**Background**
A maker of 4U rack-mounted tape libraries needs the robotic picker assembly that carries one data cartridge at a time between two drives and the storage slots beside an aisle.

Positions count from the aisle's middle line and from the row in which the drives present their cartridges' backs. The drives stand 20 and 170 mm right of the middle. Slot columns stand 237, 349 and 461 mm behind the row on the left, and 349 and 461 mm on the right. Stored cartridges' backs face each other across 170 mm. The first column begins 181 mm behind the row. Before it the aisle is free for 150 mm to the left, also beside the drives. To the right it is free for 250 mm, as far as 250 mm behind the row.

**Goals**
- Carry LTO (105.4 x 102 x 21.5 mm) and SDLT (25.4 mm thick) cartridges, up to 0.28 kg, with a notch in the left side near the back.
- Pull or push a cartridge with 30 N.
- Accept cartridges standing 1 mm off their place, sideways or in height.
- Travel at 200 mm/s or more, make a quarter turn within 1.2 s, and draw in or deliver within 1.5 s.

**Constraints**
- 3,000 a year.
- The library raises the assembly 100 mm on four MXL belts, 7.9 mm wide, at (-79, 4), (89, 0.5), (219, 217) and (-16, 540) mm, right and behind. Its rails take 10 mm ball rollers and return the 30 N.
- The lift raises at most 25 N, cartridge included.
- At most 55 mm high, 400 mm across and 650 mm deep, without lift belts and library cable.
- Supply: 24 V, 2 A, by one 13-way flat cable.
- Indoor air, 10 to 40 °C; up to 200 exchanges a day, with rests between.
- The maker has machining, moulding, sheet-metal and electronics departments, and regular suppliers of castings, extrusions, springs, printed parts, coatings, motors and standard components.

# The design

**An aisle too narrow to turn in**

The picker must face three ways: forward to the drives, left and right to the slots. A cartridge is 102 mm deep and the aisle 170 mm wide, so any sleeve with its drive behind it is in trouble. A 108 mm screw in line behind the cartridge makes 210 mm. I put the reach drive beside the cartridge instead. From mouth to the board's screws the picker is then 141 mm long, and its mouth passes the stored cartridges with 6 mm to spare.

Its front corner still swings on 106 mm, against 85 mm to the cartridges. So it turns at one place only, 115 mm behind the drive row. There it clears the row by 9 mm and the corner of the first column by about 2 mm.

The two drives lie to the right, so the path is an L. A cross slide on a long slide would need a rail for 171 mm of stroke plus an 84 mm carriage, 255 mm in all, moving down a 170 mm aisle. That cannot pass. The picker never needs both directions at once, so one belt can run round both legs and tow one carriage.

**Rounding the corner with the same heading**

A carriage that follows the bend gets two headings, and I need three. I let the carriage keep its heading and put a turntable on it. It is a square acetal plate with a hook at each corner, riding on two equally wide tracks. A post on the belt's back tows it, so at the corner it moves on a quarter circle of 9.3 mm: half the 12 mm idler and 4.4 mm eye, plus 1.1 mm of belt.

The hooks are needed. A 30 N pull acts about 22 mm above the tracks' lips, 660 N mm. The unloaded picker and carriage, estimated at 0.51 kg, resist with 5 N x 31 mm = 155 N mm. Without hooks they tip.

The stepper gives 0.08 N m on a 16-tooth MXL pulley of 5.17 mm pitch radius, 15 N at standstill; I count on 11 N at 250 mm/s. About 0.8 kg moves. Friction at 0.3 takes 2.4 N and a start over 25 mm takes 1 N. One full step is 32.5/200 = 0.16 mm.

The tracks are moulded polycarbonate, because lips, bends, lead-ins and the bridge over the belt come out of the tool at no extra operation. Plastic grows more than the steel tray: over 332 mm and 20 K, about 55e-6 x 332 x 20 = 0.37 mm. The far screws sit in slots with 0.65 mm each way, and their heads seat on steel standoffs 0.1 mm above the plastic. All track screws have a nylon patch, since liquid locker crazes polycarbonate.

**Pulling a cartridge by one edge**

A powered gripper would need its own motor and leads on the moving pusher. I use a sprung acetal finger. The cartridge's corner pushes it aside, and it drops 2.4 mm into the side notch. To let go, the carriage steps 3.5 mm sideways at full reach, where the cartridge is 6 mm clear of the mouth. This fixes the long travel: the last column plus the step is 379.5 mm, and the stop is at 380.

The pusher runs 108 mm on a 5 x 8 lead screw. The screw lies 20.5 mm beside the pad that pushes, and a 23 mm keel in the floor's slot takes that offset. At friction 0.2, 30 N on the cartridge asks 30/(1 - 2 x 0.2 x 20.5/23) = 47 N at the nut. The brush motor gives 15 mN m; with 8.5 to 1 gears at 80 % and a screw at 65 % that is about 52 N. I rate the drive at 45 N, with 60 N for short peaks. At 6,000 rpm it moves 94 mm/s.

The hook pulls 52 mm off the turn axis: 30 N x 52 mm = 1.6 N m. The turn gearmotor gives 0.07 N m x 108/17 = 0.44 N m. A motor 3.5 times as strong would only be there to stand still. A sprung bolt drops into one of the carriage's hooks at 0 and 90 degrees each way and takes 30 N at 52 mm; a solenoid lifts it for a turn. The picker turns on a thin 25 x 32 x 4 mm ball bearing, which leaves the height to the cartridge.

The sleeve is 106.4 mm wide and 26.4 mm high. Its side walls open by 1.2 mm over 12 mm, the floor has a rounded lip and the cover a ground bevel.

**Sheet metal round four given belts**

At 3,000 a year, laser-cut and folded galvanised sheet suits the tray and brackets; 1.2 mm keeps the weight down. The tray's own tabs reach two belts. An arm and a small anchor, both riveted on, reach the front two. The arm also carries a roller about 51 mm outside its joggle. The 30 N there would bend the joggle's 10.6 x 1.2 mm section to 1,520/2.54 = 600 MPa, far past yield. So a strut of the tray's floor reaches out under the arm and is bolted to it. It takes the force edge-on: 8.8 mm deep across its root, about 115 MPa. DX51D guarantees no yield strength and the root has a sharp corner, so the strut must be widened or its steel's yield stated.

The idlers, studs, hub and pivot are turned, for true bearing seats. Carriage, pusher, finger and ribbon sled are acetal, which slides dry. Motors, belts, lead screw, bearings and sensors are bought.

**Cables that follow three motions**

The library's cable ends at the motor board. A harness goes on flat, in grooves under the tracks, to the front board. From there an 8-core ribbon stands on edge and rolls in a loop beside the long track, backed by a thin steel strip so that it can be pushed. On the short track the carriage would drag that loop sideways, so a sled leads it: it travels with the carriage on the long leg and waits behind a detent in the corner. An 8-way flat cable rolls between the carriage's ring and the hub's 55 mm drum for the turn.

**Closing the corner last**

Studs, brackets, idlers and boards go on the tray first, then belt, harness, stepper and the straight tracks. The stepper's mount slides in slots to tension the belt. The picker is built aside and lowered through the open corner onto the tow post, which a funnel leads in. It waits on the short track while the two corner pieces go in. The arm's belt is clamped early, while a driver has room; the other three come last. For service, removing the corner pieces frees the picker again.

**Against the brief**

- Cartridges: both fit the sleeve's width and height, SDLT with 1 mm above it. At nearly 106 mm deep it stands out of the mouth, about 2 mm from the stored ones, to be checked on its drawing; hooking an SDLT's notch is to be tested.
- 30 N: not yet met. The arm's strut must be settled as above, and the reach drive pushes this hard only on its short-time rating. Pushing asks 47 N against 45 N continuous. A stroke lasts 1.2 s with rests between, but this stays open: motor heating is to be worked out and tested, and a longer keel or stronger motor fitted if it fails.
- 1 mm misplacement: to be tested. The lead-ins have room for 1.7 mm sideways, but 1 mm off the hook may bite only 1.4 mm, or keep only 0.1 mm of clearance when it lets go. The step must then grow, where the stop leaves 0.5 mm. In height an SDLT has 1 mm of play, the cover's 0.5 mm bevel and the floor's lip.
- Speeds: travel is met, at 250 mm/s. A quarter turn takes 1.0 s and a reach 1.15 s at steady speed; the times with starting, stopping and the lock are to be tested. But drawing in or delivering takes a reach out and back, 2.3 s against 1.5 s: missed. The pusher must wait at the mouth while the sleeve is empty, or run faster.
- Weight: (2.0 + 0.28) kg x 9.81 = 22.4 N against 25 N, met on an estimated mass.
- Size: about 47.5 mm high, 359 mm across before the front board's plugs, 568 mm deep; met.
- Supply: travel draws at most 1.6 A for both phases plus about 0.2 A of logic, 1.8 A of the 2 A. Reach takes 0.64 A while the stepper holds. Its chopping drivers then draw only the windings' heat: at about 6 ohm a phase 2 x 0.8² x 6 = 7.7 W, or 0.32 A at 24 V, so 0.96 A plus the logic; both sums are to be tested.
- Temperature: the slots take the tracks' 0.37 mm and leave 0.28 mm for the holes' tolerances, which must be added up; the rest is to be tested.
- Volume: the processes suit 3,000 a year.
- Lift: the clamps sit at the four given belts; met. The library cable's slack over the 100 mm rise is to be tested.
- Duty: wear at 200 exchanges a day is to be tested.

The weak spots are the 2 mm at the turning place, the 0.6 mm (about 0.2 mm at 40 °C) between the picker's left side and the tray's far upright when it faces left at the end stop, the ribbon loop's 5 mm from the far flange, and a release that depends on the side step.

design.py (build123d, millimetres) builds the pieces and their assembly, and ends with product, the parts list, where each made piece names the folder of its shop programs. Its other words: bodies: what moves as one, the first standing still; joins: how the copies of a body hold; joints: a tree, each at 0 in the pose drawn; after: joints that move first; holds_by: the pair that keeps a setting, or hand, or load; stops: copies that meet at the end of a range; couples: gears, screws, belts and cables; springs: their two ends; cables: drawn only; order: each copy with the way it comes from, and how far; show: about six seconds of the product at work; hosted: borne by the machine named in part_of; part_of: the larger machine; limbs: a latch, tab or flap that bends as part of its piece; carries: the load of its use; yearly: how many are made in a year; spec: the ratings, loads, sizes and flows of such a product; turn: leaves its place by turning; drives: what moves each axis; tools: tool points with their payload; unit: two parts of one bought reducer or screw. Part 1 of 3:

FILE: design.py
"""Cartridge robot of a 4U tape library: an L-shaped tray on four lift belts, a towed carriage, a turning picker."""
import bisect
import math

from build123d import *


ADD, CUT, KEEP = Mode.ADD, Mode.SUBTRACT, Mode.INTERSECT
DRAFT, RIB_DRAFT = 1, 0.6
PLAY = 0.2

# Fasteners
M3_CLEAR, CLINCH_HOLE, RIVET_HOLE, STAKE_HOLE = 3.4, 4.2, 3.1, 3.1
WAFER_D, WAFER_LENGTH, WAFER_LONGER, WAFER_HEAD, WAFER_HIGH = 2.5, 6, 8, 5.5, 0.8
WAFER_PILOT, WAFER_CLEAR = 2.1, 2.8
BOARD, BOARD_CORNER = 1.6, 2

# Tray: outside faces of its flanges
SHEET, FLANGE = 1.2, 12
SETBACK = 2 * SHEET  # every bend has an inside radius of one thickness
LEG, FAR, FRONT, INNER, END = 65, 447, -66, 65, 225
BAY_LEFT, BAY_REAR, BAY_FLANGE_END = 181, 122, 108
CORNER_GAP, INSIDE_GAP, LEFT_START, FRONT_START = 3.6, 11.5, -57, -52
FLANGE_HOLE_Z = 7
EAR_RIVET_Y = FAR - 8
SIGHT_HOLES, SIGHT_D = [(-22.5, 105), (-22.5, 335)], 11
POST_HOLES, POST_HOLE_D = [(-9, 366), (166, -1)], 9
TIE_XS = (123, 168)
LEAD_TIE, TIE_SLOT = (190, 20), (3.2, 1.6)
CORE, LIBRARY_CORES = 0.9, 13  # of the flat cables
LEAD_TIE_WIDE = LIBRARY_CORES * CORE + 1
CLIP_Y, CLIP_WIDE, CLIP_THICK = 63, 16, 5.3
FAR_ROLLERS = [(-47, 34), (-46, 8)]
LIBRARY_PLUG = (178, 352)

# Lift belts and their anchors: the tab's face that takes the belt, and the clamp screw's y and z
BELT_WIDE, BELT_THICK, MXL_PITCH = 7.9, 1.1, 2.032
CLAMP_WIDE, CLAMP_HIGH, CLAMP_THICK = 12, 9, 3
ARM_CLAMP, FRONT_CLAMP, BAY_CLAMP, FAR_CLAMP = (-84, -81, 22), (84, -84.5, 8), (214, 132, 22), (-21, 455, 22)
TAB_HALF, TAB_NOSE = 6.5, 7
ARM_END, ARM_Y, ARM_HIGH, JOGGLE_X = -125.4, -72, 37, -69
ARM_RIVET_XS, ANCHOR_RIVET_XS = (-45, -25), (92, 102)
STRUT_STUD, STRUT_HALF = (-112, -65.4), 5.4  # a strut of the tray's floor braces the arm
ARM_ROLLER, END_ROLLER = (-108, 18), (-81, 9)
FRONT_BOARD_Y, FRONT_BOARD_Z, FRONT_BOARD_SIZE = -85.5, 19, (41, 36)
FRONT_BOARD_SCREWS = [(-80, 18), (-80, 31.5)]
FRONT_BOARD_TOOLING, TOOLING_D = (16, -15), 2.1
FRONT_BOARD_X = ARM_END + SHEET - 3

# Tracks: across them, sizes count from the middle
TRACK_X = -5
STANDOFF_TOP = 4  # the screws' heads seat on the steel standoffs, 0.1 above the plastic
TRACK_FLOOR, TRACK_TOP, LIP_UNDER = STANDOFF_TOP - 0.1, 11, 9
WALL_IN, WALL_OUT, LIP_OUT = 29.5, 31.5, 33
TRACK_START, SHORT_START, LONG_END, SHORT_END = 41, 57, 433, 221
FLARE_START, FLARE_NOSE, FLARE_END = 42.6, 30.6, 49  # the lead-in of a wall that a hook joins on the corner's curve
SLOT_X, SLOT_Y = (-13, 8.5), (-4.5, 17.5)
LONG_SCREWS = [(-22, 162), (-22, 244), (-22, 402), (21.5, 70), (21.5, 162), (21.5, 244), (21.5, 318), (21.5, 402)]
SHORT_SCREWS = [(66, -16), (187.5, -16), (66, 24), (153, 24), (216, 24)]
SPRING_SCREW, SENSOR_SCREW = (-47, -51), (58, 50.3)
TRACK_HOLE, TRACK_SLOT = 4.5, 5.5  # slots away from the corner let the tracks grow with heat
EJECTOR_MARKS, EJECTOR_D = [(98, -20), (149, -20)], 11
HARNESS_CORES, GROOVE_X, GROOVE_Y, GROOVE_TOP = 7, -56, 59.3, SHEET + 1.2  # the harness goes on flat under the tracks
GROOVE_WIDE = HARNESS_CORES * CORE + 1.2
GUSSET_YS = (176, 264, 354)
BRIDGE_LEFT, BRIDGE_RIGHT, BELT_GAPS = 173, 210, (191, 204)
FENCE_CENTRE, FENCE_R = (-38, -39), 21
SPRING_SWING, SPRING_LONG, SPRING_THICK = 14.3, 44, 0.3

# Travel drive
IDLER_D, IDLER_FLANGE, IDLER_Z = 12, 15, 2.6
BAND, TOOTH, TRAVEL_BELT_Z, TRAVEL_BELT_WIDE = 0.6, 0.5, 3.1, 3.2
STRAND_X, STRAND_Y = 0, 8
STRAND_STEP = IDLER_D + BAND + TOOTH  # the first three idlers carry the belt on the tips of its teeth, the last two on its back
IDLERS = [(STRAND_X, 402), (STRAND_X, STRAND_Y), (196.5, STRAND_Y),
          (196.5 - STRAND_STEP, STRAND_Y + STRAND_STEP), (STRAND_X + STRAND_STEP, STRAND_Y + STRAND_STEP)]
STUD_COLLAR, STUD_SEAT, STUD_SEAT_LONG, STUD_GROOVE, STUD_GROOVE_WIDE, STUD_TIP = 4.8, 3, 4.05, 2.3, 0.65, 0.85
ROLLER_OFFSET, STAKE_HEAD, STAKE_HIGH = 2.5, 4.3, 0.6
STEPPER_X, STEPPER_Y, STEPPER_Z = 202, 91, FLANGE + 1
STEPPER_SIDE, STEPPER_BOLTS, STEPPER_PILOT, STEPPER_SHAFT = 35.2, 26, 22, 5  # NEMA 14
STEPPER_CAP, STEPPER_STACK = 4.5, 11.5
PULLEY_TEETH, SET_SCREW_Z = 16, 5.55
PULLEY_D = PULLEY_TEETH * MXL_PITCH / math.pi - BAND
MOUNT_SCREWS, MOUNT_SCREW_Z = [(-1, STEPPER_Y - 6), (1, STEPPER_Y - 9), (1, STEPPER_Y + 9)], 6.4
BAY_X, BAY_HALF = (BAY_LEFT + END) / 2, (END - BAY_LEFT) / 2
MOUNT_HALF = BAY_HALF - SHEET - PLAY
DISC_D, DISC_THICK, DISC_SLOTS, DISC_Z, DISC_TURN = 36, 0.8, 50, 36.2, 240
SPACER = 7
MOTOR_BOARD_Y, MOTOR_BOARD_Z, MOTOR_BOARD_SIZE = BAY_REAR - SHEET - SPACER, 23, (36, 38)
MOTOR_BOARD_SCREWS = [(BAY_X, 25), (BAY_X, 9)]

# Carriage and ribbon sled
PICKER_X = 14.5
LONG_TRAVEL, SHORT_TRAVEL, LIFT_TRAVEL = 380, 171, 100
PLATE_HALF, PLATE_TOP, PAD_IN, PAD_TOP = 42, 13, 26, 13.5
HOOK_IN, HOOK_OUT, HOOK_LIP, HOOK_UNDER, HOOK_TOP = LIP_OUT + PLAY, 40.2, WALL_OUT + 0.4, 7.3, LIP_UNDER - 0.3
HOOK_MID, HOOK_ROUND, TOE_ROUND = (HOOK_IN + HOOK_OUT) / 2, 2.5, 1
WINDOW_IN, WINDOW_OUT, HEEL_WINDOW = HOOK_IN - 2.5, 36.4, 34.5
LUG_UNDER = 8.8
EYE_D, EYE_FOOT, POST_STEM, POST_WAIST, POST_TIP, POST_BOSS = 4.4, 11, 3, 2.4, (1.4, 1.5), 6.6
POST_UNDER, POST_TOP, POST_BORE, POST_BORE_TOP = TRAVEL_BELT_Z - 0.6, 17.3, POST_STEM + PLAY, 17.6
POST_OFFSET = (IDLER_D + EYE_D) / 2 + TOOTH + BAND  # also the radius on which the carriage rounds the corner
POST_AT = (STRAND_X - POST_OFFSET - TRACK_X, STRAND_Y - POST_OFFSET)
BEND_AT, LIP_BEND = HOOK_LIP + TOE_ROUND - POST_OFFSET - PLAY, POST_OFFSET - HOOK_ROUND + PLAY
HEEL_AT, HEEL_D = HOOK_OUT - HOOK_ROUND, 2 * (HOOK_ROUND + HOOK_IN - HOOK_LIP)
KEEPER_AT, KEEPER_R, KEEPER_ARC = (TRACK_X + HEEL_AT + POST_OFFSET, HEEL_AT + POST_OFFSET), POST_OFFSET - HOOK_ROUND - PLAY, (150, 300)
LEFT_CORNER_SCREWS, RIGHT_CORNER_SCREWS = [(-22, 20), (46, -16)], [(46, 24), KEEPER_AT]
CORNER_SCREWS = LEFT_CORNER_SCREWS + RIGHT_CORNER_SCREWS
SADDLE_Y, TONGUE_Y, TONGUE_END = (-23.5, 10), (-22, -14), 12
SADDLE_IN, TONGUE_TOP = -27.2, TRACK_TOP - PLAY
CATCH_X, CATCH_Z, CATCH_LONG, BARB, BARB_ANGLE, CATCH_POST_D = (-26.5, -24), (5.8, 8.4), 20, 1.6, 40, 3
BARB_TIP = (CATCH_X[1] + BARB, TONGUE_Y[1] + CATCH_LONG)
CATCH_POST, CATCH_BEND = (BARB_TIP[0] + 0.3, BARB_TIP[1] + 2.1), 4
NOSE_CENTRE, NOSE_R = (-39, -34), 8.5
SOCKET_X, SOCKET_THICK, SOCKET_TOP = (-PLATE_HALF, -HOOK_IN - PLAY), 4, PAD_TOP + 1
RIBBON_CORES, RIBBON_Z = 8, 4.6

# Turntable
RING_BORE, RING_OUTSIDE, RING_WIDE = 25, 32, 4  # 6705 bearing
BOND = 0.02  # play of a seat that is set with retaining compound
HUB_D, HUB_FLANGE, HUB_LIP, HUB_STUD_R, HUB_HOLE, HUB_POCKET = 55, 1.6, 0.7, 22, 3.2, 8.5
PIVOT_FLANGE, PIVOT_SCREWS = 27, [(-6.5, 6.5), (6.5, -6.5)]
TURN_MODULE, SUN_TEETH, TURN_TEETH = 0.8, 108, 17
TURN_SHAFT = (14, 48)
TURN_SCREWS = [(26, 45), (26, 51)]
TURN_WIDE, TURN_PINION_Z = 3.8, 13.9
SECTOR, SECTOR_IN, FENCE_START = (-28.3, 171.7), 40, -95
TURN_RANGE, STOP_R, STOP_ANGLE, STOP_D = 92, 32, -45, 5
LOOP_Z, LOOP_OUT, LOOP_IN, LOOP_RISE = 15.5, SECTOR_IN - 0.3, HUB_D / 2 + 0.3, 70
LOOP_SLOT, LOOP_SLOT_R, TAPE = (2, 7), LOOP_IN + 0.4, 0.15
LOCK_AT, LOCK_D, LOCK_TIP, LOCK_LIFT, LOCK_BOLTS = (HOOK_MID, HOOK_MID), 3, TRACK_TOP, 3.2, 12
LOCK_SCREWS = [(x, LOCK_AT[1]) for x in (LOCK_AT[0] - LOCK_BOLTS / 2, LOCK_AT[0] + LOCK_BOLTS / 2)]

# Picker: x and y count from the turn axis
FLOOR_UNDER, FLOOR_TOP, COVER_UNDER, COVER = 18, 19, 45.4, 0.8  # an SDLT cartridge, 25.4 thick, passes with 1 mm
MOUTH, SIDE, COVER_REAR, BOARD_Y = -79, 59, 56.5, 60
CARTRIDGE_WIDE, CARTRIDGE_DEEP = 105.4, 102  # LTO (ECMA-319), across its label and along its way in
SLEEVE, CARTRIDGE_REAR = CARTRIDGE_WIDE / 2 + 0.5, MOUTH + CARTRIDGE_DEEP
RAMP, RAMP_LONG, COVER_BEVEL, COVER_BEVEL_ANGLE = 1.2, 12, 0.5, 15  # lead-ins of the mouth
BOSS_X, BOSS_D, BOSS_YS, PEG_YS, PEG = 56.1, 5.4, (30, -26, -68.5), (24.5, -31.5, -63), (3, 4)
FLOOR_LEFT, LEDGE_IN, LEDGE_END, SKIRT_UNDER = -68, -62.6, 34, 14.5
WAIST_X, WAIST_Y = -63.2, (-55.5, -12)  # the left side steps in where it passes the far upright, turned to the left
LEFT_POSTS = [(-75.5, -62), (-17, -9.5)]
LEFT_SCREWS = [(-65.2, y) for y in (-68, -9, 22)]
PICKER_BOARD_X, PICKER_BOARD_Z, PICKER_BOARD_SIZE = -3.5, 30.5, (122, 29)
PICKER_BOARD_SCREWS = [(-47, 41.5), (53.5, 41.5)]
READER_AT = (1, 38.5)

# Reach drive: the screw
STROKE, LEAD, SCREW_D, JOURNAL, FLAT = 108, 8, 5, 3, 2.5
SCREW_AT, MOTOR_AT = (-57.5, 24.5), (-73, 35)
MOTOR_FACE, MOTOR_D, MOTOR_FLATS, MOTOR_LONG, MOTOR_SHAFT, MOTOR_FLAT, MOTOR_BOLTS = 35, 24.2, 18.3, 40, 2.3, 2, 17
NUT_D, NUT_SEAT, NUT_Y, NUT_LONG, NUT_BOSS, NUT_PLAY = 7, 6.8, 32.5, 9, 9.6, 0.24
BUSH_D, BUSH_LONG, BUSH_FLANGE, END_FLOAT = 4.5, 3, 0.5, 0.25
FRONT_BUSH_Y, REAR_BUSH_Y = NUT_Y - STROKE, 44.8
BRACKET_SCREWS, BRACKET_TOP_SCREW = [(-63.8, 45.3), (-46.5, 45.3)], (-61.3, 54.5)
MODULE, PINION_TEETH, WHEEL_TEETH, SCREW_TEETH, SHIFT = 0.5, 12, 34, 36, 0.3
STAGE_ONE_Y, STAGE_TWO_Y, WHEEL_WIDE = 48.2, 51.9, 3
KEEL_X, KEEL_WIDE, KEEL_Y, PUSH_PAD = -37, 3, (33.5, 56.5), 12
FLAG_Y, FLAG_UNDER = BOARD_Y - 4.8, 21  # the pusher's tail stops 0.7 short of the board's sensor, and its keel goes on under it
PUSHER_UNDER, PUSHER_TOP, PUSHER_FRONT = FLOOR_TOP + 0.25, 29.9, CARTRIDGE_REAR + 1
FINGER_AT, FINGER_PIVOT, FINGER_Z, FINGER_THICK, FINGER_SWING = (-47.2, 34), 5, 30, 4.4, 15
FINGER_REACH, LET_GO = 7.5, 3.5  # from the pusher's pad to the hook's face; the side step that frees the hook, which bites 2.4
FINGER_SEAT, WASHER = FINGER_Z + FINGER_THICK + PLAY, 0.5
FINGER_PEG, PUSHER_PEG, PEG_D, COIL_Z = (-41.2, 28.8), (-15.7, 28.8), 2.4, 37
PEG_TOP = COVER_UNDER - 0.4  # the cover keeps the spring's hooks on their pegs
COIL_D, COIL_WIRE, COIL_LONG = 3.5, 0.5, PUSHER_PEG[0] - FINGER_PEG[0] + PEG_D  # its length counts inside the hooks, which go round the pegs

# The cartridges stand with their backs where the pusher leaves them, 85 from the track's middle, in columns along the long track.
# The picker's corners swing out to 106, so it turns only at TURN_PLACE, between the drives (y = -85) and the first column (from y = 96).
TURN_PLACE, COLUMNS = 30, (152, 264, 376)


def polar(radius, degrees, centre=(0, 0)):
    return centre[0] + radius * math.cos(math.radians(degrees)), centre[1] + radius * math.sin(math.radians(degrees))


def heading(a, b):
    return math.degrees(math.atan2(b[1] - a[1], b[0] - a[0]))


# The compound gear's axle lies one centre distance from the motor and one from the screw.
FIRST_SPAN, SECOND_SPAN = MODULE * (PINION_TEETH + WHEEL_TEETH) / 2, MODULE * (PINION_TEETH + SCREW_TEETH) / 2
GEAR_SPAN = math.dist(MOTOR_AT, SCREW_AT)
AXLE_AT = polar(FIRST_SPAN, heading(MOTOR_AT, SCREW_AT) + math.degrees(math.acos((FIRST_SPAN ** 2 + GEAR_SPAN ** 2 - SECOND_SPAN ** 2) / (2 * FIRST_SPAN * GEAR_SPAN))), MOTOR_AT)

# The slack lift belts, from the top of their clamps round to the bottom: x, y, z and the belt's tilt about x
ARM_BELT = [(-78, -82, 38, 0), (-63, -85, 44, 0), (-32, -90, 47, 0), (16, -106, 56, 0), (68, -123, 60, 0), (108, -133, 52, 0), (176, -137, 30, 10),
            (239, -139, 12, 30), (276, -143, 6, 55), (308, -156, 5, 80), (328, -160, 5, 90), (336, -150, 5, 90), (321, -131, 5, 80), (290, -110, 5, 55),
            (254, -107, 4, 25), (184, -105, 2, 5), (110, -104, 1.2, 0), (61, -96, 1.2, 0), (-1, -89, 1.2, 0), (-50, -83, 1.2, 0), (-72, -81, 2, 0), (-82, -81, 8, 0)]
FRONT_BELT = [(88, -84.5, 22, 0), (98, -85, 34, 0), (114, -85, 44, 0), (151, -88, 51, 0), (205, -78, 52, 0), (282, -60, 43, 0), (336, -46, 27, 0), (353, -42, 16, 0),
              (344, -43, 6.5, 0), (304, -51, 2.8, 0), (236, -72, 1.2, 0), (172, -91, 1.2, 0), (141, -92, 1.2, 0), (110, -89, 1.2, 0),
              (98, -86, 1.2, 0), (91, -85, 1, 0), (86.3, -84.5, 1.4, 0)]
BAY_BELT = [(219, 130, 42, 0), (237, 131, 54, 0), (277, 134, 60, 0), (321, 139, 60, 0), (344, 144, 54, 0), (352, 144, 41, 0), (343, 139, 18, 0), (318, 130, 4, 0),
            (281, 129, 1, 0), (245, 130, 1, 0), (226, 132, 2, 0), (216, 132, 9, 0)]
FAR_BELT = [(-17, 455, 40, 0), (3, 458, 45, 0), (46, 456, 39, 0), (85, 460, 33, 0), (106, 462, 31, 15), (124, 454, 24, 40), (158, 441, 11, 65), (194, 428, 6, 80),
            (245, 416, 5, 90), (310, 417, 5, 90), (383, 417, 5, 90), (429, 427, 5, 90), (457, 461, 5, 90), (439, 484, 5, 90), (382, 488, 5, 90), (333, 481, 5, 90),
            (300, 470, 5, 90), (256, 475, 5, 90), (199, 476, 5, 90), (146, 478, 5, 90), (94, 493, 7, 90), (29, 501, 14, 90), (-16, 497, 24, 90), (-45, 486, 25, 90),
            (-57, 473, 17, 90), (-48, 464, 8, 65), (-35, 459, 4, 30), (-25, 456, 6, 5)]


# Features that many pieces share. Across x a sketch's coordinates are y and z, across y they are x and z.

def across(axis, at):
    return {"x": Plane.YZ.offset(at), "y": Plane.XZ.offset(-at), "z": Plane.XY.offset(at)}[axis]


def raise_sketch(sketch, start, end, axis="z", mode=ADD, draft=0):
    """Extrudes a sketch from start to end along an axis; with draft it narrows toward end."""
    way = Vector(*(float(axis == name) for name in "xyz")) * math.copysign(1, end - start)
    faces = [across(axis, start) * face for face in sketch.faces()]
    extrude([face if face.normal_at().dot(way) > 0 else -face for face in faces], abs(end - start), taper=draft, mode=mode)


def prism(corners, start, end, axis="z", mode=ADD, draft=0, radius=0):
    clockwise = sum(a[0] * b[1] - a[1] * b[0] for a, b in zip(corners, corners[1:] + corners[:1])) < 0
    with BuildSketch() as outline:
        Polygon(*(corners[::-1] if clockwise else corners), align=None)
        if radius:
            fillet(outline.vertices(), radius)
    raise_sketch(outline.sketch, start, end, axis, mode, draft)


def block(us, vs, start, end, axis="z", mode=ADD, draft=0, radius=0):
    (u0, u1), (v0, v1) = sorted(us), sorted(vs)
    prism([(u0, v0), (u1, v0), (u1, v1), (u0, v1)], start, end, axis, mode, draft, radius)


def rods(centres, d, start, end, axis="z", mode=ADD, draft=0):
    with BuildSketch() as circles:
        with Locations(*centres):
            Circle(d / 2)
    raise_sketch(circles.sketch, start, end, axis, mode, draft)


def holes(centres, d, start, end, axis="z"):
    rods(centres, d, start, end, axis, CUT)


def slots(centres, wide, long, angle, start, end, axis="z"):
    with BuildSketch() as outlines:
        with Locations(*centres):
            SlotOverall(long, wide, angle)
    raise_sketch(outlines.sketch, start, end, axis, CUT)


def pilots(centres, mouth, end, axis="z"):
    """Cored holes for thread-forming screws; they narrow from the mouth."""
    rods(centres, WAFER_PILOT + 0.06, mouth, end, axis, CUT, RIB_DRAFT)


def span(middle, size):
    return middle - size / 2, middle + size / 2


def turned(profile):
    """Revolves a half section of (radius, z) about z."""
    with BuildSketch(Plane.XZ) as section:
        Polygon(*profile, align=None)
    revolve(section.sketch, Axis.Z)


def fold(start, end, one, two, thick=SHEET, radius=None):
    """A square bend whose outside corner runs from start to end, between legs that leave along one and two."""
    start, end, one, two, radius = Vector(start), Vector(end), Vector(one), Vector(two), radius or thick
    with BuildSketch(Plane(start + (one + two) * (radius + thick), x_dir=-one, z_dir=one.cross(two))) as quarter:
        Circle(radius + thick)
        Circle(radius, mode=CUT)
        Rectangle(2 * (radius + thick), 2 * (radius + thick), align=Align.MIN, mode=KEEP)
    extrude(quarter.sketch, (end - start).length, dir=(end - start).normalized())


def d_shape(d, flat):
    """A shaft or bore of diameter d that measures flat across its flat."""
    with BuildSketch() as shape:
        Circle(d / 2)
        with Locations((flat - d / 2, 0)):
            Rectangle(d, d, align=(Align.MIN, Align.CENTER), mode=CUT)
    return shape.sketch


def involute(module, teeth, shift=0.0, backlash=0.08):
    """A 20 degree spur gear with a tooth on +x."""
    angle, pitch = math.radians(20), module * teeth / 2
    base, tip, root = pitch * math.cos(angle), pitch + module * (1 + shift), pitch - module * (1.25 - shift)
    unroll = lambda r: math.tan(a := math.acos(min(base / r, 1))) - a
    half = lambda r: math.degrees((module * (math.pi / 2 + 2 * shift * math.tan(angle)) - backlash) / (2 * pitch) + unroll(pitch) - unroll(r))
    flank = [low := max(base, root), (low + tip) / 2, tip]
    with BuildSketch() as gear:
        with BuildLine():
            for k in range(teeth):
                at, step = 360 * k / teeth, 360 / teeth
                for side in (-1, 1):
                    ThreePointArc(*(polar(r, at + side * half(r)) for r in flank))
                    if root < low:
                        Line(polar(root, at + side * half(low)), polar(low, at + side * half(low)))
                Line(polar(tip, at - half(tip)), polar(tip, at + half(tip)))
                Line(polar(root, at + half(low)), polar(root, at + step - half(low)))
        make_face()
    return gear.sketch


def meshing(turn, teeth, other_teeth, toward):
    """How far the other gear is turned to mesh with one that is turned by turn and has it in the direction toward."""
    return toward + 180 + 180 / other_teeth - (turn - toward) * teeth / other_teeth


X, Y, Z = Vector(1, 0, 0), Vector(0, 1, 0), Vector(0, 0, 1)


# Tray and its brackets

def belt_tab(face_x, wall_y, clamp, way, hole=M3_CLEAR):
    """The tab that a lift belt is clamped to, bent out of an upright wall toward way; face_x is the outside of its bend."""
    low, high = span(clamp[2], 2 * TAB_HALF)
    fold((face_x, wall_y, low), (face_x, wall_y, high), -X, Y * way)
    nose = clamp[1] + way * TAB_NOSE
    prism([(wall_y + way * SETBACK, low), (nose - way * 2, low), (nose, low + 2), (nose, high - 2), (nose - way * 2, high), (wall_y + way * SETBACK, high)],
          face_x - SHEET, face_x, "x")
    holes([clamp[1:]], hole, face_x - SHEET, face_x, "x")


def make_tray():
    left, right, front, far = -LEG + SETBACK, LEG - SETBACK, FRONT + SETBACK, FAR - SETBACK
    inner, end, bay_left, bay_rear = INNER - SETBACK, END - SETBACK, BAY_LEFT + SETBACK, BAY_REAR - SETBACK
    far_tab, bay_tab = FAR_CLAMP[0] + SHEET, BAY_CLAMP[0]
    ear_x = LEG - SHEET - PLAY
    with BuildPart() as tray:
        prism([(left, front), (end, front), (end, bay_rear), (bay_left + 2, bay_rear), (bay_left + 2, BAY_FLANGE_END), (bay_left, BAY_FLANGE_END),
               (bay_left, inner), (right, inner), (right, far), (left, far)], 0, SHEET)
        (tip, _), (strut_front, strut_rear) = span(STRUT_STUD[0], 2 * STRUT_HALF), span(STRUT_STUD[1], 2 * STRUT_HALF)
        prism([(left, LEFT_START - SHEET), (-LEG - 10, LEFT_START - SHEET), (tip, strut_rear), (tip, strut_front), (JOGGLE_X, strut_front),
               (FRONT_START - SHEET, front), (left + 1, front + 1)], 0, SHEET)

        # Flanges along y; in the inside corners they start clear of the inner flange's flat.
        for x, way, y0, y1, slant in [(-LEG, 1, LEFT_START, FAR - CORNER_GAP, 6), (LEG, -1, INNER + INSIDE_GAP, FAR - CORNER_GAP, 0),
                                      (BAY_LEFT, 1, INNER + INSIDE_GAP, BAY_FLANGE_END, 0), (END, -1, FRONT + CORNER_GAP, BAY_REAR - CORNER_GAP, 0)]:
            fold((x, y0, 0), (x, y1, 0), X * way, Z)
            prism([(y0, SETBACK), (y1, SETBACK), (y1, FLANGE), (y0 + slant, FLANGE)], x, x + way * SHEET, "x")
        block((-53, -42), (FLANGE - 3, FLANGE), END - SHEET, END, "x", CUT)

        # Front and inner flanges
        fold((FRONT_START, FRONT, 0), (END - CORNER_GAP, FRONT, 0), Y, Z)
        block((FRONT_START, END - CORNER_GAP), (SETBACK, FLANGE), FRONT, FRONT + SHEET, "y")
        fold((LEG + SHEET, INNER, 0), (BAY_LEFT - SHEET, INNER, 0), -Y, Z)
        block((LEG + SHEET, BAY_LEFT - SHEET), (SETBACK, FLANGE), INNER - SHEET, INNER, "y")

        # Far flange with its riveted ears and the far belt anchor
        wide, tab_low, tab_high = ear_x - SETBACK, FAR_CLAMP[2] - TAB_HALF, FAR_CLAMP[2] + TAB_HALF
        fold((-wide, FAR, 0), (wide, FAR, 0), -Y, Z)
        prism([(-wide, SETBACK), (wide, SETBACK), (wide, FLANGE), (far_tab - 2 * SETBACK, FLANGE), (far_tab - 2 * SETBACK, tab_low), (far_tab - SETBACK, tab_low),
               (far_tab - SETBACK, tab_high), (-31, tab_high), (-31, 39), (-57, 39), (-57, FLANGE), (-wide, FLANGE)], FAR - SHEET, FAR, "y")
        belt_tab(far_tab, FAR - SHEET, FAR_CLAMP, 1)
        for side in (-1, 1):
            fold((side * ear_x, FAR, CORNER_GAP), (side * ear_x, FAR, FLANGE), X * -side, -Y)
            block((EAR_RIVET_Y - 5, far), (CORNER_GAP, FLANGE), side * ear_x, side * (ear_x - SHEET), "x")
        holes([(EAR_RIVET_Y, FLANGE_HOLE_Z + 0.5)], RIVET_HOLE, -LEG, LEG, "x")
        holes(FAR_ROLLERS, STAKE_HOLE, FAR - SHEET, FAR, "y")

        # Upright behind the stepper: it carries the motor board and the third belt.
        x0, x1 = bay_left + 2, END - CORNER_GAP
        fold((x0, BAY_REAR, 0), (x1, BAY_REAR, 0), -Y, Z)
        prism([(x0, SETBACK), (x1, SETBACK), (x1, FLANGE), (bay_tab - 2 * SETBACK, FLANGE), (bay_tab - 2 * SETBACK, tab_low),
               (bay_tab - SETBACK, tab_low), (bay_tab - SETBACK, tab_high),
               (bay_tab - 2 * SETBACK, tab_high), (bay_tab - 2 * SETBACK, 30), (x0, 30)], BAY_REAR - SHEET, BAY_REAR, "y")
        belt_tab(bay_tab, BAY_REAR - SHEET, BAY_CLAMP, 1)
        holes(MOTOR_BOARD_SCREWS, M3_CLEAR, BAY_REAR - SHEET, BAY_REAR, "y")
        for z in span(LEAD_TIE[1], LEAD_TIE_WIDE + 0.6):
            block(span(LEAD_TIE[0], TIE_SLOT[0]), span(z, TIE_SLOT[1]), BAY_REAR - SHEET, BAY_REAR, "y", CUT)

        # Holes in the floor
        holes([*LONG_SCREWS, *SHORT_SCREWS, *CORNER_SCREWS, SPRING_SCREW, SENSOR_SCREW], CLINCH_HOLE, 0, SHEET)
        holes([STRUT_STUD], 3, 0, SHEET)
        holes(SIGHT_HOLES, SIGHT_D, 0, SHEET)
        holes(POST_HOLES, POST_HOLE_D, 0, SHEET)
        with Locations(*(Location((x, y, 0), (180, 0, 0)) for x, y in IDLERS)):
            CounterSinkHole(STAKE_HOLE / 2, STAKE_HEAD / 2, SHEET, 90)

        # Holes in the flanges; the stepper's mount slides in slots to tension the belt.
        holes([(x, FLANGE_HOLE_Z) for x in (*ARM_RIVET_XS, *ANCHOR_RIVET_XS)], RIVET_HOLE, FRONT, FRONT + SHEET, "y")
        holes([(CLIP_Y, FLANGE_HOLE_Z)], CLINCH_HOLE, -LEG, -LEG + SHEET, "x")
        for x in TIE_XS:
            block(span(x, TIE_SLOT[0]), span(5.6, TIE_SLOT[1]), INNER - SHEET, INNER, "y", CUT)
        for side, y in MOUNT_SCREWS:
            slots([(y, MOUNT_SCREW_Z)], M3_CLEAR, M3_CLEAR + 2, 0, BAY_X + side * BAY_HALF, BAY_X + side * (BAY_HALF - SHEET), "x")
    return tray.part


def make_front_arm():
    face, foot, knee, lug = ARM_Y - SHEET, SHEET + PLAY, SHEET + SETBACK, span(STRUT_STUD[0], 18)
    tab_low, tab_high, tab_root = ARM_CLAMP[2] - TAB_HALF, ARM_CLAMP[2] + TAB_HALF, ARM_CLAMP[0] - SETBACK
    with BuildPart() as arm:
        # The foot lies on the front flange, and a joggle steps forward from it.
        block((JOGGLE_X + SETBACK, ARM_RIVET_XS[1] + 7), (foot, FLANGE), FRONT - SHEET, FRONT, "y")
        fold((JOGGLE_X, FRONT, foot), (JOGGLE_X, FRONT, FLANGE), X, -Y)
        block((face + SETBACK, FRONT - SETBACK), (foot, FLANGE), JOGGLE_X, JOGGLE_X + SHEET, "x")
        fold((JOGGLE_X + SHEET, face, foot), (JOGGLE_X + SHEET, face, FLANGE), -X, Y)
        prism([(ARM_END + SETBACK, knee), (lug[1] + SETBACK, knee), (lug[1] + SETBACK, foot), (JOGGLE_X - SHEET, foot), (JOGGLE_X - SHEET, FLANGE),
               (tab_root - SETBACK, FLANGE), (tab_root - SETBACK, tab_low), (tab_root, tab_low),
               (tab_root, tab_high), (-97, tab_high), (-105, ARM_HIGH), (ARM_END + SETBACK, ARM_HIGH)], face, ARM_Y, "y")
        belt_tab(ARM_CLAMP[0], ARM_Y, ARM_CLAMP, -1, CLINCH_HOLE)
        fold((ARM_END, ARM_Y, knee), (ARM_END, ARM_Y, ARM_HIGH), X, -Y)
        block((-87, ARM_Y - SETBACK), (knee, ARM_HIGH), ARM_END, ARM_END + SHEET, "x")
        # The lug is bolted on the tray's strut.
        fold((lug[0], face, SHEET), (lug[1], face, SHEET), Y, Z)
        block(lug, (face + SETBACK, STRUT_STUD[1] + STRUT_HALF), SHEET, 2 * SHEET)
        holes([STRUT_STUD], M3_CLEAR, SHEET, 2 * SHEET)
        holes([(x, FLANGE_HOLE_Z) for x in ARM_RIVET_XS], RIVET_HOLE, FRONT - SHEET, FRONT, "y")
        holes([ARM_ROLLER], STAKE_HOLE, face, ARM_Y, "y")
        holes([END_ROLLER], STAKE_HOLE, ARM_END, ARM_END + SHEET, "x")
        holes(FRONT_BOARD_SCREWS, CLINCH_HOLE, ARM_END, ARM_END + SHEET, "x")
    return arm.part


def make_front_anchor():
    corner, heights = FRONT_CLAMP[0] - SHEET, (1, FLANGE + 0.8)
    with BuildPart() as anchor:
        block((corner + SETBACK, ANCHOR_RIVET_XS[1] + 5), heights, FRONT - SHEET, FRONT, "y")
        fold((corner, FRONT, heights[0]), (corner, FRONT, heights[1]), X, -Y)
        block((FRONT_CLAMP[1] - TAB_NOSE, FRONT - SETBACK), heights, corner, FRONT_CLAMP[0], "x")
        holes([(x, FLANGE_HOLE_Z) for x in ANCHOR_RIVET_XS], RIVET_HOLE, FRONT - SHEET, FRONT, "y")
        holes([FRONT_CLAMP[1:]], M3_CLEAR, corner, FRONT_CLAMP[0], "x")
    return anchor.part


def clamp_plate(hole):
    with BuildPart() as clamp:
        with BuildSketch():
            RectangleRounded(CLAMP_HIGH, CLAMP_WIDE, 1.5)
        extrude(amount=CLAMP_THICK)
        Hole(hole / 2)
    return clamp.part


def make_belt_clamp():
    return clamp_plate(3)


def make_arm_clamp():
    """The arm's end and roller stand behind its tab, so its screw goes in from the plate's side, into a clinch nut."""
    return clamp_plate(M3_CLEAR)


def make_stepper_mount():
    """A bridge between the flanges of the bay; the origin is the middle of its top."""
    half, long, leg = MOUNT_HALF, span(0, 34), 2.6 - STEPPER_Z
    with BuildPart() as mount:
        block((-half + SETBACK, half - SETBACK), long, -SHEET, 0)
        for side in (-1, 1):
            fold((side * half, long[0], 0), (side * half, long[1], 0), X * -side, -Z)
            block(long, (leg, -SETBACK), side * half, side * (half - SHEET), "x")
        with Locations((STEPPER_X - BAY_X, 0)):
            Hole((STEPPER_PILOT + 0.3) / 2)
            with GridLocations(STEPPER_BOLTS, STEPPER_BOLTS, 2, 2):
                Hole(M3_CLEAR / 2, SHEET)
        for side, y in MOUNT_SCREWS:
            holes([(y - STEPPER_Y, MOUNT_SCREW_Z - STEPPER_Z)], CLINCH_HOLE, side * half, side * (half - SHEET), "x")
    return mount.part


def make_side_clip():
    """Lies over the left flange and keeps the ribbon's standing run down."""
    ys, top = span(0, CLIP_WIDE), FLANGE + 1.5
    with BuildPart() as clip:
        block(ys, (0.4, top), 0, -3, "x")
        rods([(0, FLANGE_HOLE_Z)], 8, -3, -CLIP_THICK, "x", draft=10)
        block(ys, (FLANGE, top), 0, 5.5, "x", draft=DRAFT)
        holes([(0, FLANGE_HOLE_Z)], M3_CLEAR, -CLIP_THICK, 0, "x")
    return clip.part


def stud(collar, head):
    """Carries a 623 bearing under an E-clip; z = 0 is the sheet that it is riveted into."""
    seat, groove, shoulder, tip = STUD_SEAT / 2, STUD_GROOVE / 2, collar + STUD_SEAT_LONG, collar + STUD_SEAT_LONG + STUD_GROOVE_WIDE + STUD_TIP
    with BuildPart() as pin:
        turned([*head, (seat, 0), (STUD_COLLAR / 2, 0), (STUD_COLLAR / 2, collar), (seat, collar), (seat, shoulder), (groove, shoulder), (groove, shoulder + STUD_GROOVE_WIDE),
                (seat, shoulder + STUD_GROOVE_WIDE), (seat, tip - 0.3), (seat - 0.3, tip), (0, tip)])
    return pin.part


def make_idler_stud():
    return stud(IDLER_Z - SHEET, [(0, -SHEET), (STAKE_HEAD / 2, -SHEET), (STUD_SEAT / 2, (STAKE_HEAD - STUD_SEAT) / 2 - SHEET)])


def make_roller_stud():
    return stud(ROLLER_OFFSET, [(0, -SHEET - STAKE_HIGH), (STAKE_HEAD / 2, -SHEET - STAKE_HIGH), (STAKE_HEAD / 2, -SHEET), (STUD_SEAT / 2, -SHEET)])


IDLER_UNDER, IDLER_SEAT, IDLER_TOP, IDLER_GROOVE, IDLER_BORE, IDLER_LIP = -0.4, 4, 4.6, (0.3, 3.9), 10.02, 8.6


def make_idler():
    """z = 0 is the underside of its bearing."""
    rim, run, bore = IDLER_FLANGE / 2, IDLER_D / 2, IDLER_BORE / 2
    with BuildPart() as idler:
        turned([(bore + 0.3, IDLER_UNDER), (rim, IDLER_UNDER), (rim, IDLER_GROOVE[0]), (run, IDLER_GROOVE[0]), (run, IDLER_GROOVE[1]), (rim, IDLER_GROOVE[1]), (rim, IDLER_TOP),
                (IDLER_LIP / 2, IDLER_TOP), (IDLER_LIP / 2, IDLER_SEAT), (bore, IDLER_SEAT), (bore, IDLER_UNDER + 0.3)])
    return idler.part


# Tracks. A wall has a lip on its outside, and the carriage hooks under it.

LEAN = math.tan(math.radians(DRAFT))
WALL_SECTION = [(WALL_IN - LEAN * (TRACK_TOP - SHEET), SHEET), (WALL_OUT - LEAN * (LIP_UNDER - SHEET), SHEET), (WALL_OUT, LIP_UNDER),
                (LIP_OUT, LIP_UNDER), (LIP_OUT - LEAN * (TRACK_TOP - LIP_UNDER), TRACK_TOP), (WALL_IN, TRACK_TOP)]
UNDER_LIP = [(WALL_IN + 1, SHEET), (LIP_OUT + 1, SHEET), (LIP_OUT + 1, TRACK_FLOOR), (LIP_OUT + 0.6, LIP_UNDER), (WALL_IN + 1, LIP_UNDER)]  # stays open to the underside


def wall(section, middle, side, start, end, axis, flared=False):
    """A track wall along x or y, on one side of the track's middle, with drafted ends that lead the carriage on."""
    plan = lambda corners: [(middle + side * u, v) if axis == "y" else (v, middle + side * u) for u, v in corners]
    with BuildPart() as rail:
        prism([(middle + side * u, z) for u, z in section], start, end, axis)
        prism(plan([(0, start), (100, start), (100, end), (0, end)]), SHEET, TRACK_TOP, mode=KEEP, draft=DRAFT)
        for tip, way in [(start, 1), (end, -1)] if section is WALL_SECTION else []:
            prism([(tip, TRACK_TOP - 0.5), (tip + way * 2, TRACK_TOP), (tip, TRACK_TOP)], *span(middle, 200), "x" if axis == "y" else "y", CUT)
            prism(plan([(LIP_OUT - 1, tip), (LIP_OUT, tip + way * 2.5), (LIP_OUT, tip)]), LIP_UNDER, TRACK_TOP, mode=CUT)
        if flared:
            flare = plan([(FLARE_NOSE, start - 1), (FLARE_NOSE, start), (LIP_OUT, start + FLARE_END - FLARE_START), (LIP_OUT + 1, start - 1)])
            for end_z in (SHEET, TRACK_TOP):
                prism(flare, end_z, LIP_UNDER, mode=CUT, draft=DRAFT)
    return rail.part


def corner_walls():
    """The left and the front wall, joined by a bend: the front left hook goes round it as the tow post goes round the corner idler."""
    face, centre = TRACK_X - WALL_IN, (TRACK_X - BEND_AT, -BEND_AT)
    with BuildPart() as walls:
        add(wall(WALL_SECTION, TRACK_X, -1, -TRACK_START, WALL_OUT, "y"))
        block(span(TRACK_X, 200), (-TRACK_START, -BEND_AT), SHEET, TRACK_TOP, mode=CUT)
        # Lead-in for the rib that runs inside the wall
        prism([(face - 1, WALL_OUT + 0.75), (face + 0.6, WALL_OUT - 5.25), (face + 2, WALL_OUT + 0.75)], TRACK_TOP, TRACK_FLOOR, mode=CUT, draft=DRAFT)
        mirror(about=Plane((TRACK_X, 0, 0), z_dir=(-1, 1, 0)))
        with BuildSketch(across("y", -BEND_AT)):
            Polygon(*((TRACK_X - u, z) for u, z in WALL_SECTION), align=None)
        revolve(axis=Axis((*centre, 0), Z), revolution_arc=90)
        with BuildSketch() as lip:
            with Locations((TRACK_X, 0)):
                RectangleRounded(2 * LIP_OUT, 2 * LIP_OUT, LIP_BEND)
            with Locations(centre):
                Rectangle(LIP_OUT, LIP_OUT, align=Align.MAX, mode=KEEP)
                Circle(WALL_OUT - BEND_AT, mode=CUT)
        raise_sketch(lip.sketch, LIP_UNDER, TRACK_TOP)
    return walls.part


def long_groove():
    with BuildPart() as groove:
        block(span(TRACK_X, 2 * LIP_OUT + 4), span(GROOVE_Y, GROOVE_WIDE), SHEET, GROOVE_TOP, draft=DRAFT)
    return groove.part


LONG_STARTS = {-1: FLARE_START, 1: TRACK_START}


def make_long_track():
    with BuildPart() as track:
        block(span(TRACK_X, 2 * WALL_IN + 1), (TRACK_START, LONG_END + 1), SHEET, TRACK_FLOOR)
        block(SLOT_X, (0, IDLERS[0][1] + 10), SHEET, TRACK_FLOOR, mode=CUT, radius=2.5)
        for side in (-1, 1):
            add(wall(WALL_SECTION, TRACK_X, side, LONG_STARTS[side], LONG_END, "y", flared=side < 0))
            for y in GUSSET_YS:
                foot = TRACK_X + side * (WALL_IN + 0.3)
                prism([(foot, TRACK_FLOOR), (foot - side * 4, TRACK_FLOOR), (foot, TRACK_FLOOR + 3)], *span(y, 3), "y")
        # The carriage stops against the rib of the cross wall.
        block((TRACK_X - WALL_IN - 1, TRACK_X), (423, 425.6), TRACK_FLOOR, TRACK_TOP - PLAY, draft=DRAFT)
        block(span(TRACK_X, 3), (LONG_TRAVEL + HOOK_OUT - LEAN * (LUG_UNDER - TRACK_FLOOR), LONG_END - 3), TRACK_FLOOR, TRACK_TOP - PLAY, draft=DRAFT)
        add(long_groove(), mode=CUT)
        holes(LONG_SCREWS, TRACK_HOLE, SHEET, TRACK_FLOOR)
        slots([(x, y) for x, y in LONG_SCREWS if y > 100], TRACK_HOLE, TRACK_SLOT, 90, SHEET, TRACK_FLOOR)
        holes(SIGHT_HOLES, SIGHT_D, SHEET, TRACK_FLOOR)
    return track.part


def tunnel():
    """The room under the bridge, and a low gap in the wall for each strand of the belt, which leaves the lip its support"""
    with BuildPart() as room:
        block((BRIDGE_LEFT + 2, BRIDGE_RIGHT - 2.2), (SLOT_Y[1] - 3, WALL_IN - 0.2), SHEET, LIP_UNDER, draft=DRAFT)
        for x in BELT_GAPS:
            block(span(x, 4.4), (WALL_IN - 2, LIP_OUT + 3), SHEET, TRAVEL_BELT_Z + TRAVEL_BELT_WIDE + 0.8, draft=DRAFT)
    return room.part


def make_short_track():
    with BuildPart() as track:
        block((SHORT_START, SHORT_END), span(0, 2 * WALL_IN + 1), SHEET, TRACK_FLOOR)
        block((0, BRIDGE_RIGHT - 2.4), SLOT_Y, SHEET, TRACK_FLOOR, mode=CUT, radius=2.5)
        for side in (-1, 1):
            add(wall(WALL_SECTION, 0, side, SHORT_START, SHORT_END, "x"))
        # The belt leaves under this bridge, and the carriage stops against it.
        prism([(BRIDGE_LEFT, SLOT_Y[1]), (BRIDGE_RIGHT - 2.4, SLOT_Y[1]), (BRIDGE_RIGHT - 2.4, 0), (SHORT_END, 0), (SHORT_END, 2.6), (BRIDGE_RIGHT, 2.6),
               (BRIDGE_RIGHT, WALL_IN + 1), (BRIDGE_LEFT, WALL_IN + 1)], TRACK_FLOOR, TRACK_TOP, draft=DRAFT)
        add(tunnel(), mode=CUT)
        holes(EJECTOR_MARKS, EJECTOR_D, TRACK_FLOOR - 0.2, TRACK_FLOOR)
        holes(SHORT_SCREWS, TRACK_HOLE, SHEET, TRACK_FLOOR)
        slots([(x, y) for x, y in SHORT_SCREWS if x > 100], TRACK_HOLE, TRACK_SLOT, 0, SHEET, TRACK_FLOOR)
    return track.part


CORNER_END = SHORT_START - PLAY


def lip_window():
    """The left corner's floor is open under the lips, so that the mould reaches them."""
    with BuildSketch() as window:
        with Locations((TRACK_X - LIP_OUT - 1, -LIP_OUT - 1)):
            Rectangle(2 * LIP_OUT + 1, 2 * LIP_OUT + 1, align=Align.MIN)
        with Locations((TRACK_X - WALL_IN - 1, -WALL_IN - 1)):
            RectangleRounded(4 * LIP_OUT, 4 * LIP_OUT, WALL_IN + 1 - BEND_AT, align=Align.MIN, mode=CUT)
    return window.sketch


def corner_groove():
    left, right = span(GROOVE_X, GROOVE_WIDE)
    with BuildPart() as groove:
        prism([(left, TRACK_START + 2), (left, -50), (-LEG, -55), (-LEG, FRONT), (right - 6, FRONT), (right, -57), (right, TRACK_START + 2)], SHEET, GROOVE_TOP, draft=DRAFT)
    return groove.part


def make_left_corner():
    left, front, right, floor_edge = -LEG + SETBACK, FENCE_CENTRE[1] - FENCE_R - 2, TRACK_X + TRACK_START - PLAY, -WALL_IN - 0.5
    with BuildPart() as corner:
        prism([(left, front), (-25, front), (-25, -TRACK_START), (right, -TRACK_START), (right, floor_edge), (CORNER_END, floor_edge), (CORNER_END, SLOT_Y[0]),
               (SLOT_X[0], SLOT_Y[0]), (SLOT_X[0], TRACK_START - PLAY), (left, TRACK_START - PLAY)], SHEET, TRACK_FLOOR, radius=1.5)
        raise_sketch(lip_window(), SHEET, TRACK_FLOOR, mode=CUT)
        add(corner_walls())
        add(wall(WALL_SECTION, 0, -1, TRACK_X + FLARE_START, CORNER_END, "x", flared=True))
        # The ribbon's standing run rounds this fence.
        with BuildSketch(across("z", TRACK_FLOOR)):
            SlotArc(CenterArc(FENCE_CENTRE, FENCE_R, 180, 90, mode=Mode.PRIVATE), 2)
        extrude(amount=TRACK_TOP - TRACK_FLOOR, taper=DRAFT)
        # The waiting sled lies against this stop, behind the post of its catch, with its tongue on a ramped rest.
        stop, rest_top = SADDLE_Y[0] + LEAN * (LUG_UNDER - TRACK_FLOOR), LUG_UNDER - PLAY
        block((TRACK_X - WALL_IN - 0.5, TRACK_X + SADDLE_IN), (stop - 2.4, stop), TRACK_FLOOR, TRACK_TOP - PLAY, draft=DRAFT)
        rods([(TRACK_X + CATCH_POST[0], CATCH_POST[1])], CATCH_POST_D, TRACK_FLOOR, CATCH_Z[1], draft=RIB_DRAFT)
        rest_x = span(TRACK_X + TONGUE_END - 5, 2.4)
        block(rest_x, (TONGUE_Y[0], SLOT_Y[0] - 2), TRACK_FLOOR, rest_top, draft=DRAFT)
        prism([(TONGUE_Y[1] - 2, rest_top), (SLOT_Y[0], rest_top - 3), (SLOT_Y[0], rest_top)], *rest_x, "x", CUT)
        add(corner_groove(), mode=CUT)
        holes([(TRACK_X + POST_AT[0], POST_AT[1])], EYE_FOOT + 2, SHEET, TRACK_FLOOR)  # room for the belt's eye
        holes([*LEFT_CORNER_SCREWS, SPRING_SCREW], TRACK_HOLE, SHEET, TRACK_FLOOR)
    return corner.part


def keeper(section):
    """A piece of track wall, bent round the corner's screw."""
    with BuildPart() as bent:
        with BuildSketch(Plane.XZ.rotated((0, 0, KEEPER_ARC[0]))):
            Polygon(*((u - LIP_OUT + KEEPER_R, min(z, TRACK_TOP - PLAY)) for u, z in section), align=None)
        revolve(axis=Axis.Z, revolution_arc=KEEPER_ARC[1] - KEEPER_ARC[0])
        prism([(0, 0), *(polar(20, angle) for angle in (KEEPER_ARC[0], sum(KEEPER_ARC) / 2, KEEPER_ARC[1]))], SHEET, TRACK_TOP, mode=KEEP, draft=DRAFT)
    return Pos(*KEEPER_AT) * bent.part

def make_right_corner():
    """Lies under the picker. Its keeper holds the carriage's rear right hook down all the way round the corner"""
    step_x, gap_x, right, rear = TRACK_X + LIP_OUT + PLAY, TRACK_X + TRACK_START, SENSOR_SCREW[0] + 6, GROOVE_Y - GROOVE_WIDE / 2
    with BuildPart() as corner:
        prism([(SLOT_X[1], SLOT_Y[1]), (CORNER_END, SLOT_Y[1]), (CORNER_END, WALL_IN + 0.5), (gap_x - 1, WALL_IN + 0.5), (gap_x - 1, LIP_OUT + 1), (right, LIP_OUT + 1),
               (right, rear), (step_x, rear), (step_x, TRACK_START - PLAY), (SLOT_X[1], TRACK_START - PLAY)], SHEET, TRACK_FLOOR, radius=1)
        holes([IDLERS[4]], IDLER_FLANGE + 3, SHEET, TRACK_FLOOR)
        block((TRACK_X + 22, TRACK_X + WALL_OUT), (WALL_IN, WALL_OUT - 0.3), TRACK_FLOOR, TRACK_TOP, draft=DRAFT, radius=0.8)
        add(wall(WALL_SECTION, 0, 1, gap_x, CORNER_END, "x"))
        add(keeper(UNDER_LIP), mode=CUT)
        add(keeper(WALL_SECTION))
        holes([*RIGHT_CORNER_SCREWS, SENSOR_SCREW], TRACK_HOLE, SHEET, TRACK_FLOOR)
    return corner.part


def make_ribbon_spring():
    """Its leaf presses the ribbon's standing run on the left flange; it is turned on its screw, the origin, until it does."""
    radius, half = 4 * SPRING_THICK, 4
    setback, face = radius + SPRING_THICK, -half - 1.5
    with BuildPart() as spring:
        prism([(face + setback, 0), (face + setback, -1), (-2, -3.2), (3.2, -3.2), (3.2, half), (face + setback, half)], 0, SPRING_THICK)
        fold((face, 0, 0), (face, half, 0), X, Z, SPRING_THICK, radius)
        prism([(0, setback), (half, setback), (half, setback + 1), (SPRING_LONG, setback + 1), (SPRING_LONG, 7), (0, 7)], face, face + SPRING_THICK, "x")
        Hole(M3_CLEAR / 2)
    return spring.part


# Travel drive

def make_encoder_disc():
    with BuildPart() as disc:
        with BuildSketch():
            Circle(DISC_D / 2)
            Circle(STEPPER_SHAFT / 2 + 0.1, mode=CUT)
            with PolarLocations(DISC_D / 2, DISC_SLOTS):
                Rectangle(6.4, 0.9, mode=CUT)
        extrude(amount=DISC_THICK)
    return disc.part


def make_encoder_hub():
    with BuildPart() as hub:
        extrude(d_shape(16, 13.5), 4.5, taper=DRAFT)
        with BuildSketch():
            add(d_shape(12.6, 10.1))
            Circle(3.9, mode=CUT)
            with Locations((6, 0)):
                Rectangle(8, 16, mode=CUT)
        extrude(amount=2.6, mode=CUT)
        extrude(d_shape(STEPPER_SHAFT + 0.1, STEPPER_SHAFT - 0.4), 4.5, mode=CUT)
    return hub.part


def make_tow_post():
    """Its waist sits in the eye on the belt's back, and its stem stands in the carriage's socket."""
    stem, waist, under, top = POST_STEM / 2, POST_WAIST / 2, POST_UNDER - TRAVEL_BELT_Z, POST_TOP - TRAVEL_BELT_Z
    with BuildPart() as post:
        turned([(0, under), (stem, under), (stem, 0), (waist, 0), (waist, TRAVEL_BELT_WIDE), (stem, TRAVEL_BELT_WIDE), (stem, top - POST_TIP[1]), (POST_TIP[0] / 2, top), (0, top)])
    return post.part


QUARTERS = [(1, 1), (-1, 1), (-1, -1), (1, -1)]


def make_carriage():
    """Rides on the walls of either track with a hook at each corner, and keeps its heading"""
    with BuildPart() as carriage:
        block(span(0, 2 * PLATE_HALF), span(0, 2 * PLATE_HALF), TRACK_TOP, PLATE_TOP, radius=1.5)
        for sx, sy in QUARTERS:
            square = lambda near, far: ((sx * near, sx * far), (sy * near, sy * far))
            block(*square(PAD_IN, PLATE_HALF), PLATE_TOP, PAD_TOP, radius=1.5)
            block(*square(WINDOW_IN, WINDOW_OUT), TRACK_TOP, PAD_TOP, mode=CUT)
            if sx + sy > 1:
                # This hook's heel runs under the right corner's keeper.
                block(*square(HEEL_WINDOW, PLATE_HALF), TRACK_TOP, PAD_TOP, mode=CUT)
                rods([(HEEL_AT, HEEL_AT)], HEEL_D, HOOK_UNDER, HOOK_TOP)
            block(*square(HOOK_IN, HOOK_OUT), TRACK_TOP, PAD_TOP, radius=HOOK_ROUND)
            block(*square(HOOK_IN, HOOK_OUT), TRACK_TOP, HOOK_UNDER, draft=DRAFT, radius=HOOK_ROUND)
            block(*square(HOOK_LIP, WINDOW_OUT - 0.3), HOOK_UNDER, HOOK_TOP, radius=TOE_ROUND)
            # The turn lock's bolt drops into three of the hooks, and the restraint's screw goes into the fourth.
            holes([(sx * HOOK_MID, sy * HOOK_MID)], WAFER_PILOT if sx + sy < -1 else LOCK_D + 0.1, HOOK_UNDER, PAD_TOP)

        # This rib runs inside the front wall, and keeps the heading until the left hooks have reached the short track.
        rib = -WALL_IN + 0.25
        prism([(-25, rib + 0.8), (-22, rib), (18, rib), (21, rib + 0.8), (21, rib + 2), (-25, rib + 2)], LUG_UNDER, TRACK_TOP)

        # Notch and fork for the ribbon sled, both flared, and the lugs that end both tracks
        for (y0, y1), mouth, end, low, high in [((SADDLE_Y[0] - 0.5, SADDLE_Y[1] + 0.5), -PLATE_HALF, SADDLE_IN, TRACK_TOP, PLATE_TOP),
                                                ((TONGUE_Y[0] - PLAY, TONGUE_Y[1] + PLAY), -25, TONGUE_END + 0.5, LUG_UNDER, TRACK_TOP)]:
            if low == LUG_UNDER:
                block((mouth, end + 2), (y0 - 2.4, y1 + 2.4), low, high)
            prism([(mouth, y0 - 1.4), (mouth + 5, y0), (end, y0), (end, y1), (mouth + 5, y1), (mouth, y1 + 1.4)], low, high, mode=CUT)
        block(span(0, 6), (HOOK_OUT - 2.5, HOOK_OUT), LUG_UNDER, TRACK_TOP)
        stop = BRIDGE_LEFT + LEAN * (LUG_UNDER - TRACK_FLOOR) - TRACK_X - SHORT_TRAVEL
        block((stop - 2.5, stop), (21, 27), LUG_UNDER, TRACK_TOP)

        # Seat of the pivot, and the toothed sector that the picker's pinion rolls round; the pads end outside the turn loop.
        rods([(0, 0)], 2 * SECTOR_IN, PAD_TOP, PLATE_TOP, mode=CUT, draft=DRAFT)
        rods([(0, 0)], PIVOT_FLANGE + 0.4, PLATE_TOP, FLOOR_UNDER - RING_WIDE - 0.15)
        holes([(0, 0)], RING_BORE + 0.1, PLATE_TOP, FLOOR_UNDER - RING_WIDE)
        rods([polar(STOP_R, STOP_ANGLE)], STOP_D, PLATE_TOP, FLOOR_UNDER - 1.4, draft=RIB_DRAFT)
        rods([polar(STOP_R, STOP_ANGLE)], 2, FLOOR_UNDER - 1.4, PLATE_TOP, mode=CUT, draft=RIB_DRAFT)
        holes(PIVOT_SCREWS, M3_CLEAR, TRACK_TOP, PLATE_TOP)
        # The tow post's socket reaches up into the pivot; a funnel leads the post in as the picker is lowered.
        rods([POST_AT], POST_BOSS + 0.6, TRACK_TOP, LUG_UNDER, draft=DRAFT)
        rods([POST_AT], POST_BOSS, PLATE_TOP, POST_BORE_TOP + 1.2, draft=DRAFT)
        holes([POST_AT], POST_BORE, LUG_UNDER, POST_BORE_TOP)
        rods([POST_AT], POST_BORE + 2.2, LUG_UNDER, LUG_UNDER + 1.2, mode=CUT, draft=45)
        with BuildPart():
            raise_sketch(involute(TURN_MODULE, SUN_TEETH), PLATE_TOP, FLOOR_UNDER - 0.4)
            prism([(0, 0), polar(90, SECTOR[1]), (-90, -90), (90, -90), polar(90, SECTOR[0])], FLOOR_UNDER, PLATE_TOP, mode=CUT, draft=DRAFT)
            # Its ring goes on as a plain fence, and the turn loop rolls inside both.
            rods([(0, 0)], 2 * SECTOR_IN + 3.4, PLATE_TOP, FLOOR_UNDER - 0.4, draft=DRAFT)
            prism([(0, 0), polar(90, SECTOR[1]), (-90, -90), polar(90, FENCE_START)], FLOOR_UNDER, PLATE_TOP, mode=CUT, draft=DRAFT)
            rods([(0, 0)], 2 * SECTOR_IN, FLOOR_UNDER, PLATE_TOP, mode=CUT, draft=DRAFT)
    return carriage.part


SLED_WINDOW = ((-HOOK_IN, -WINDOW_IN), (TONGUE_Y[1] + 3, 0))
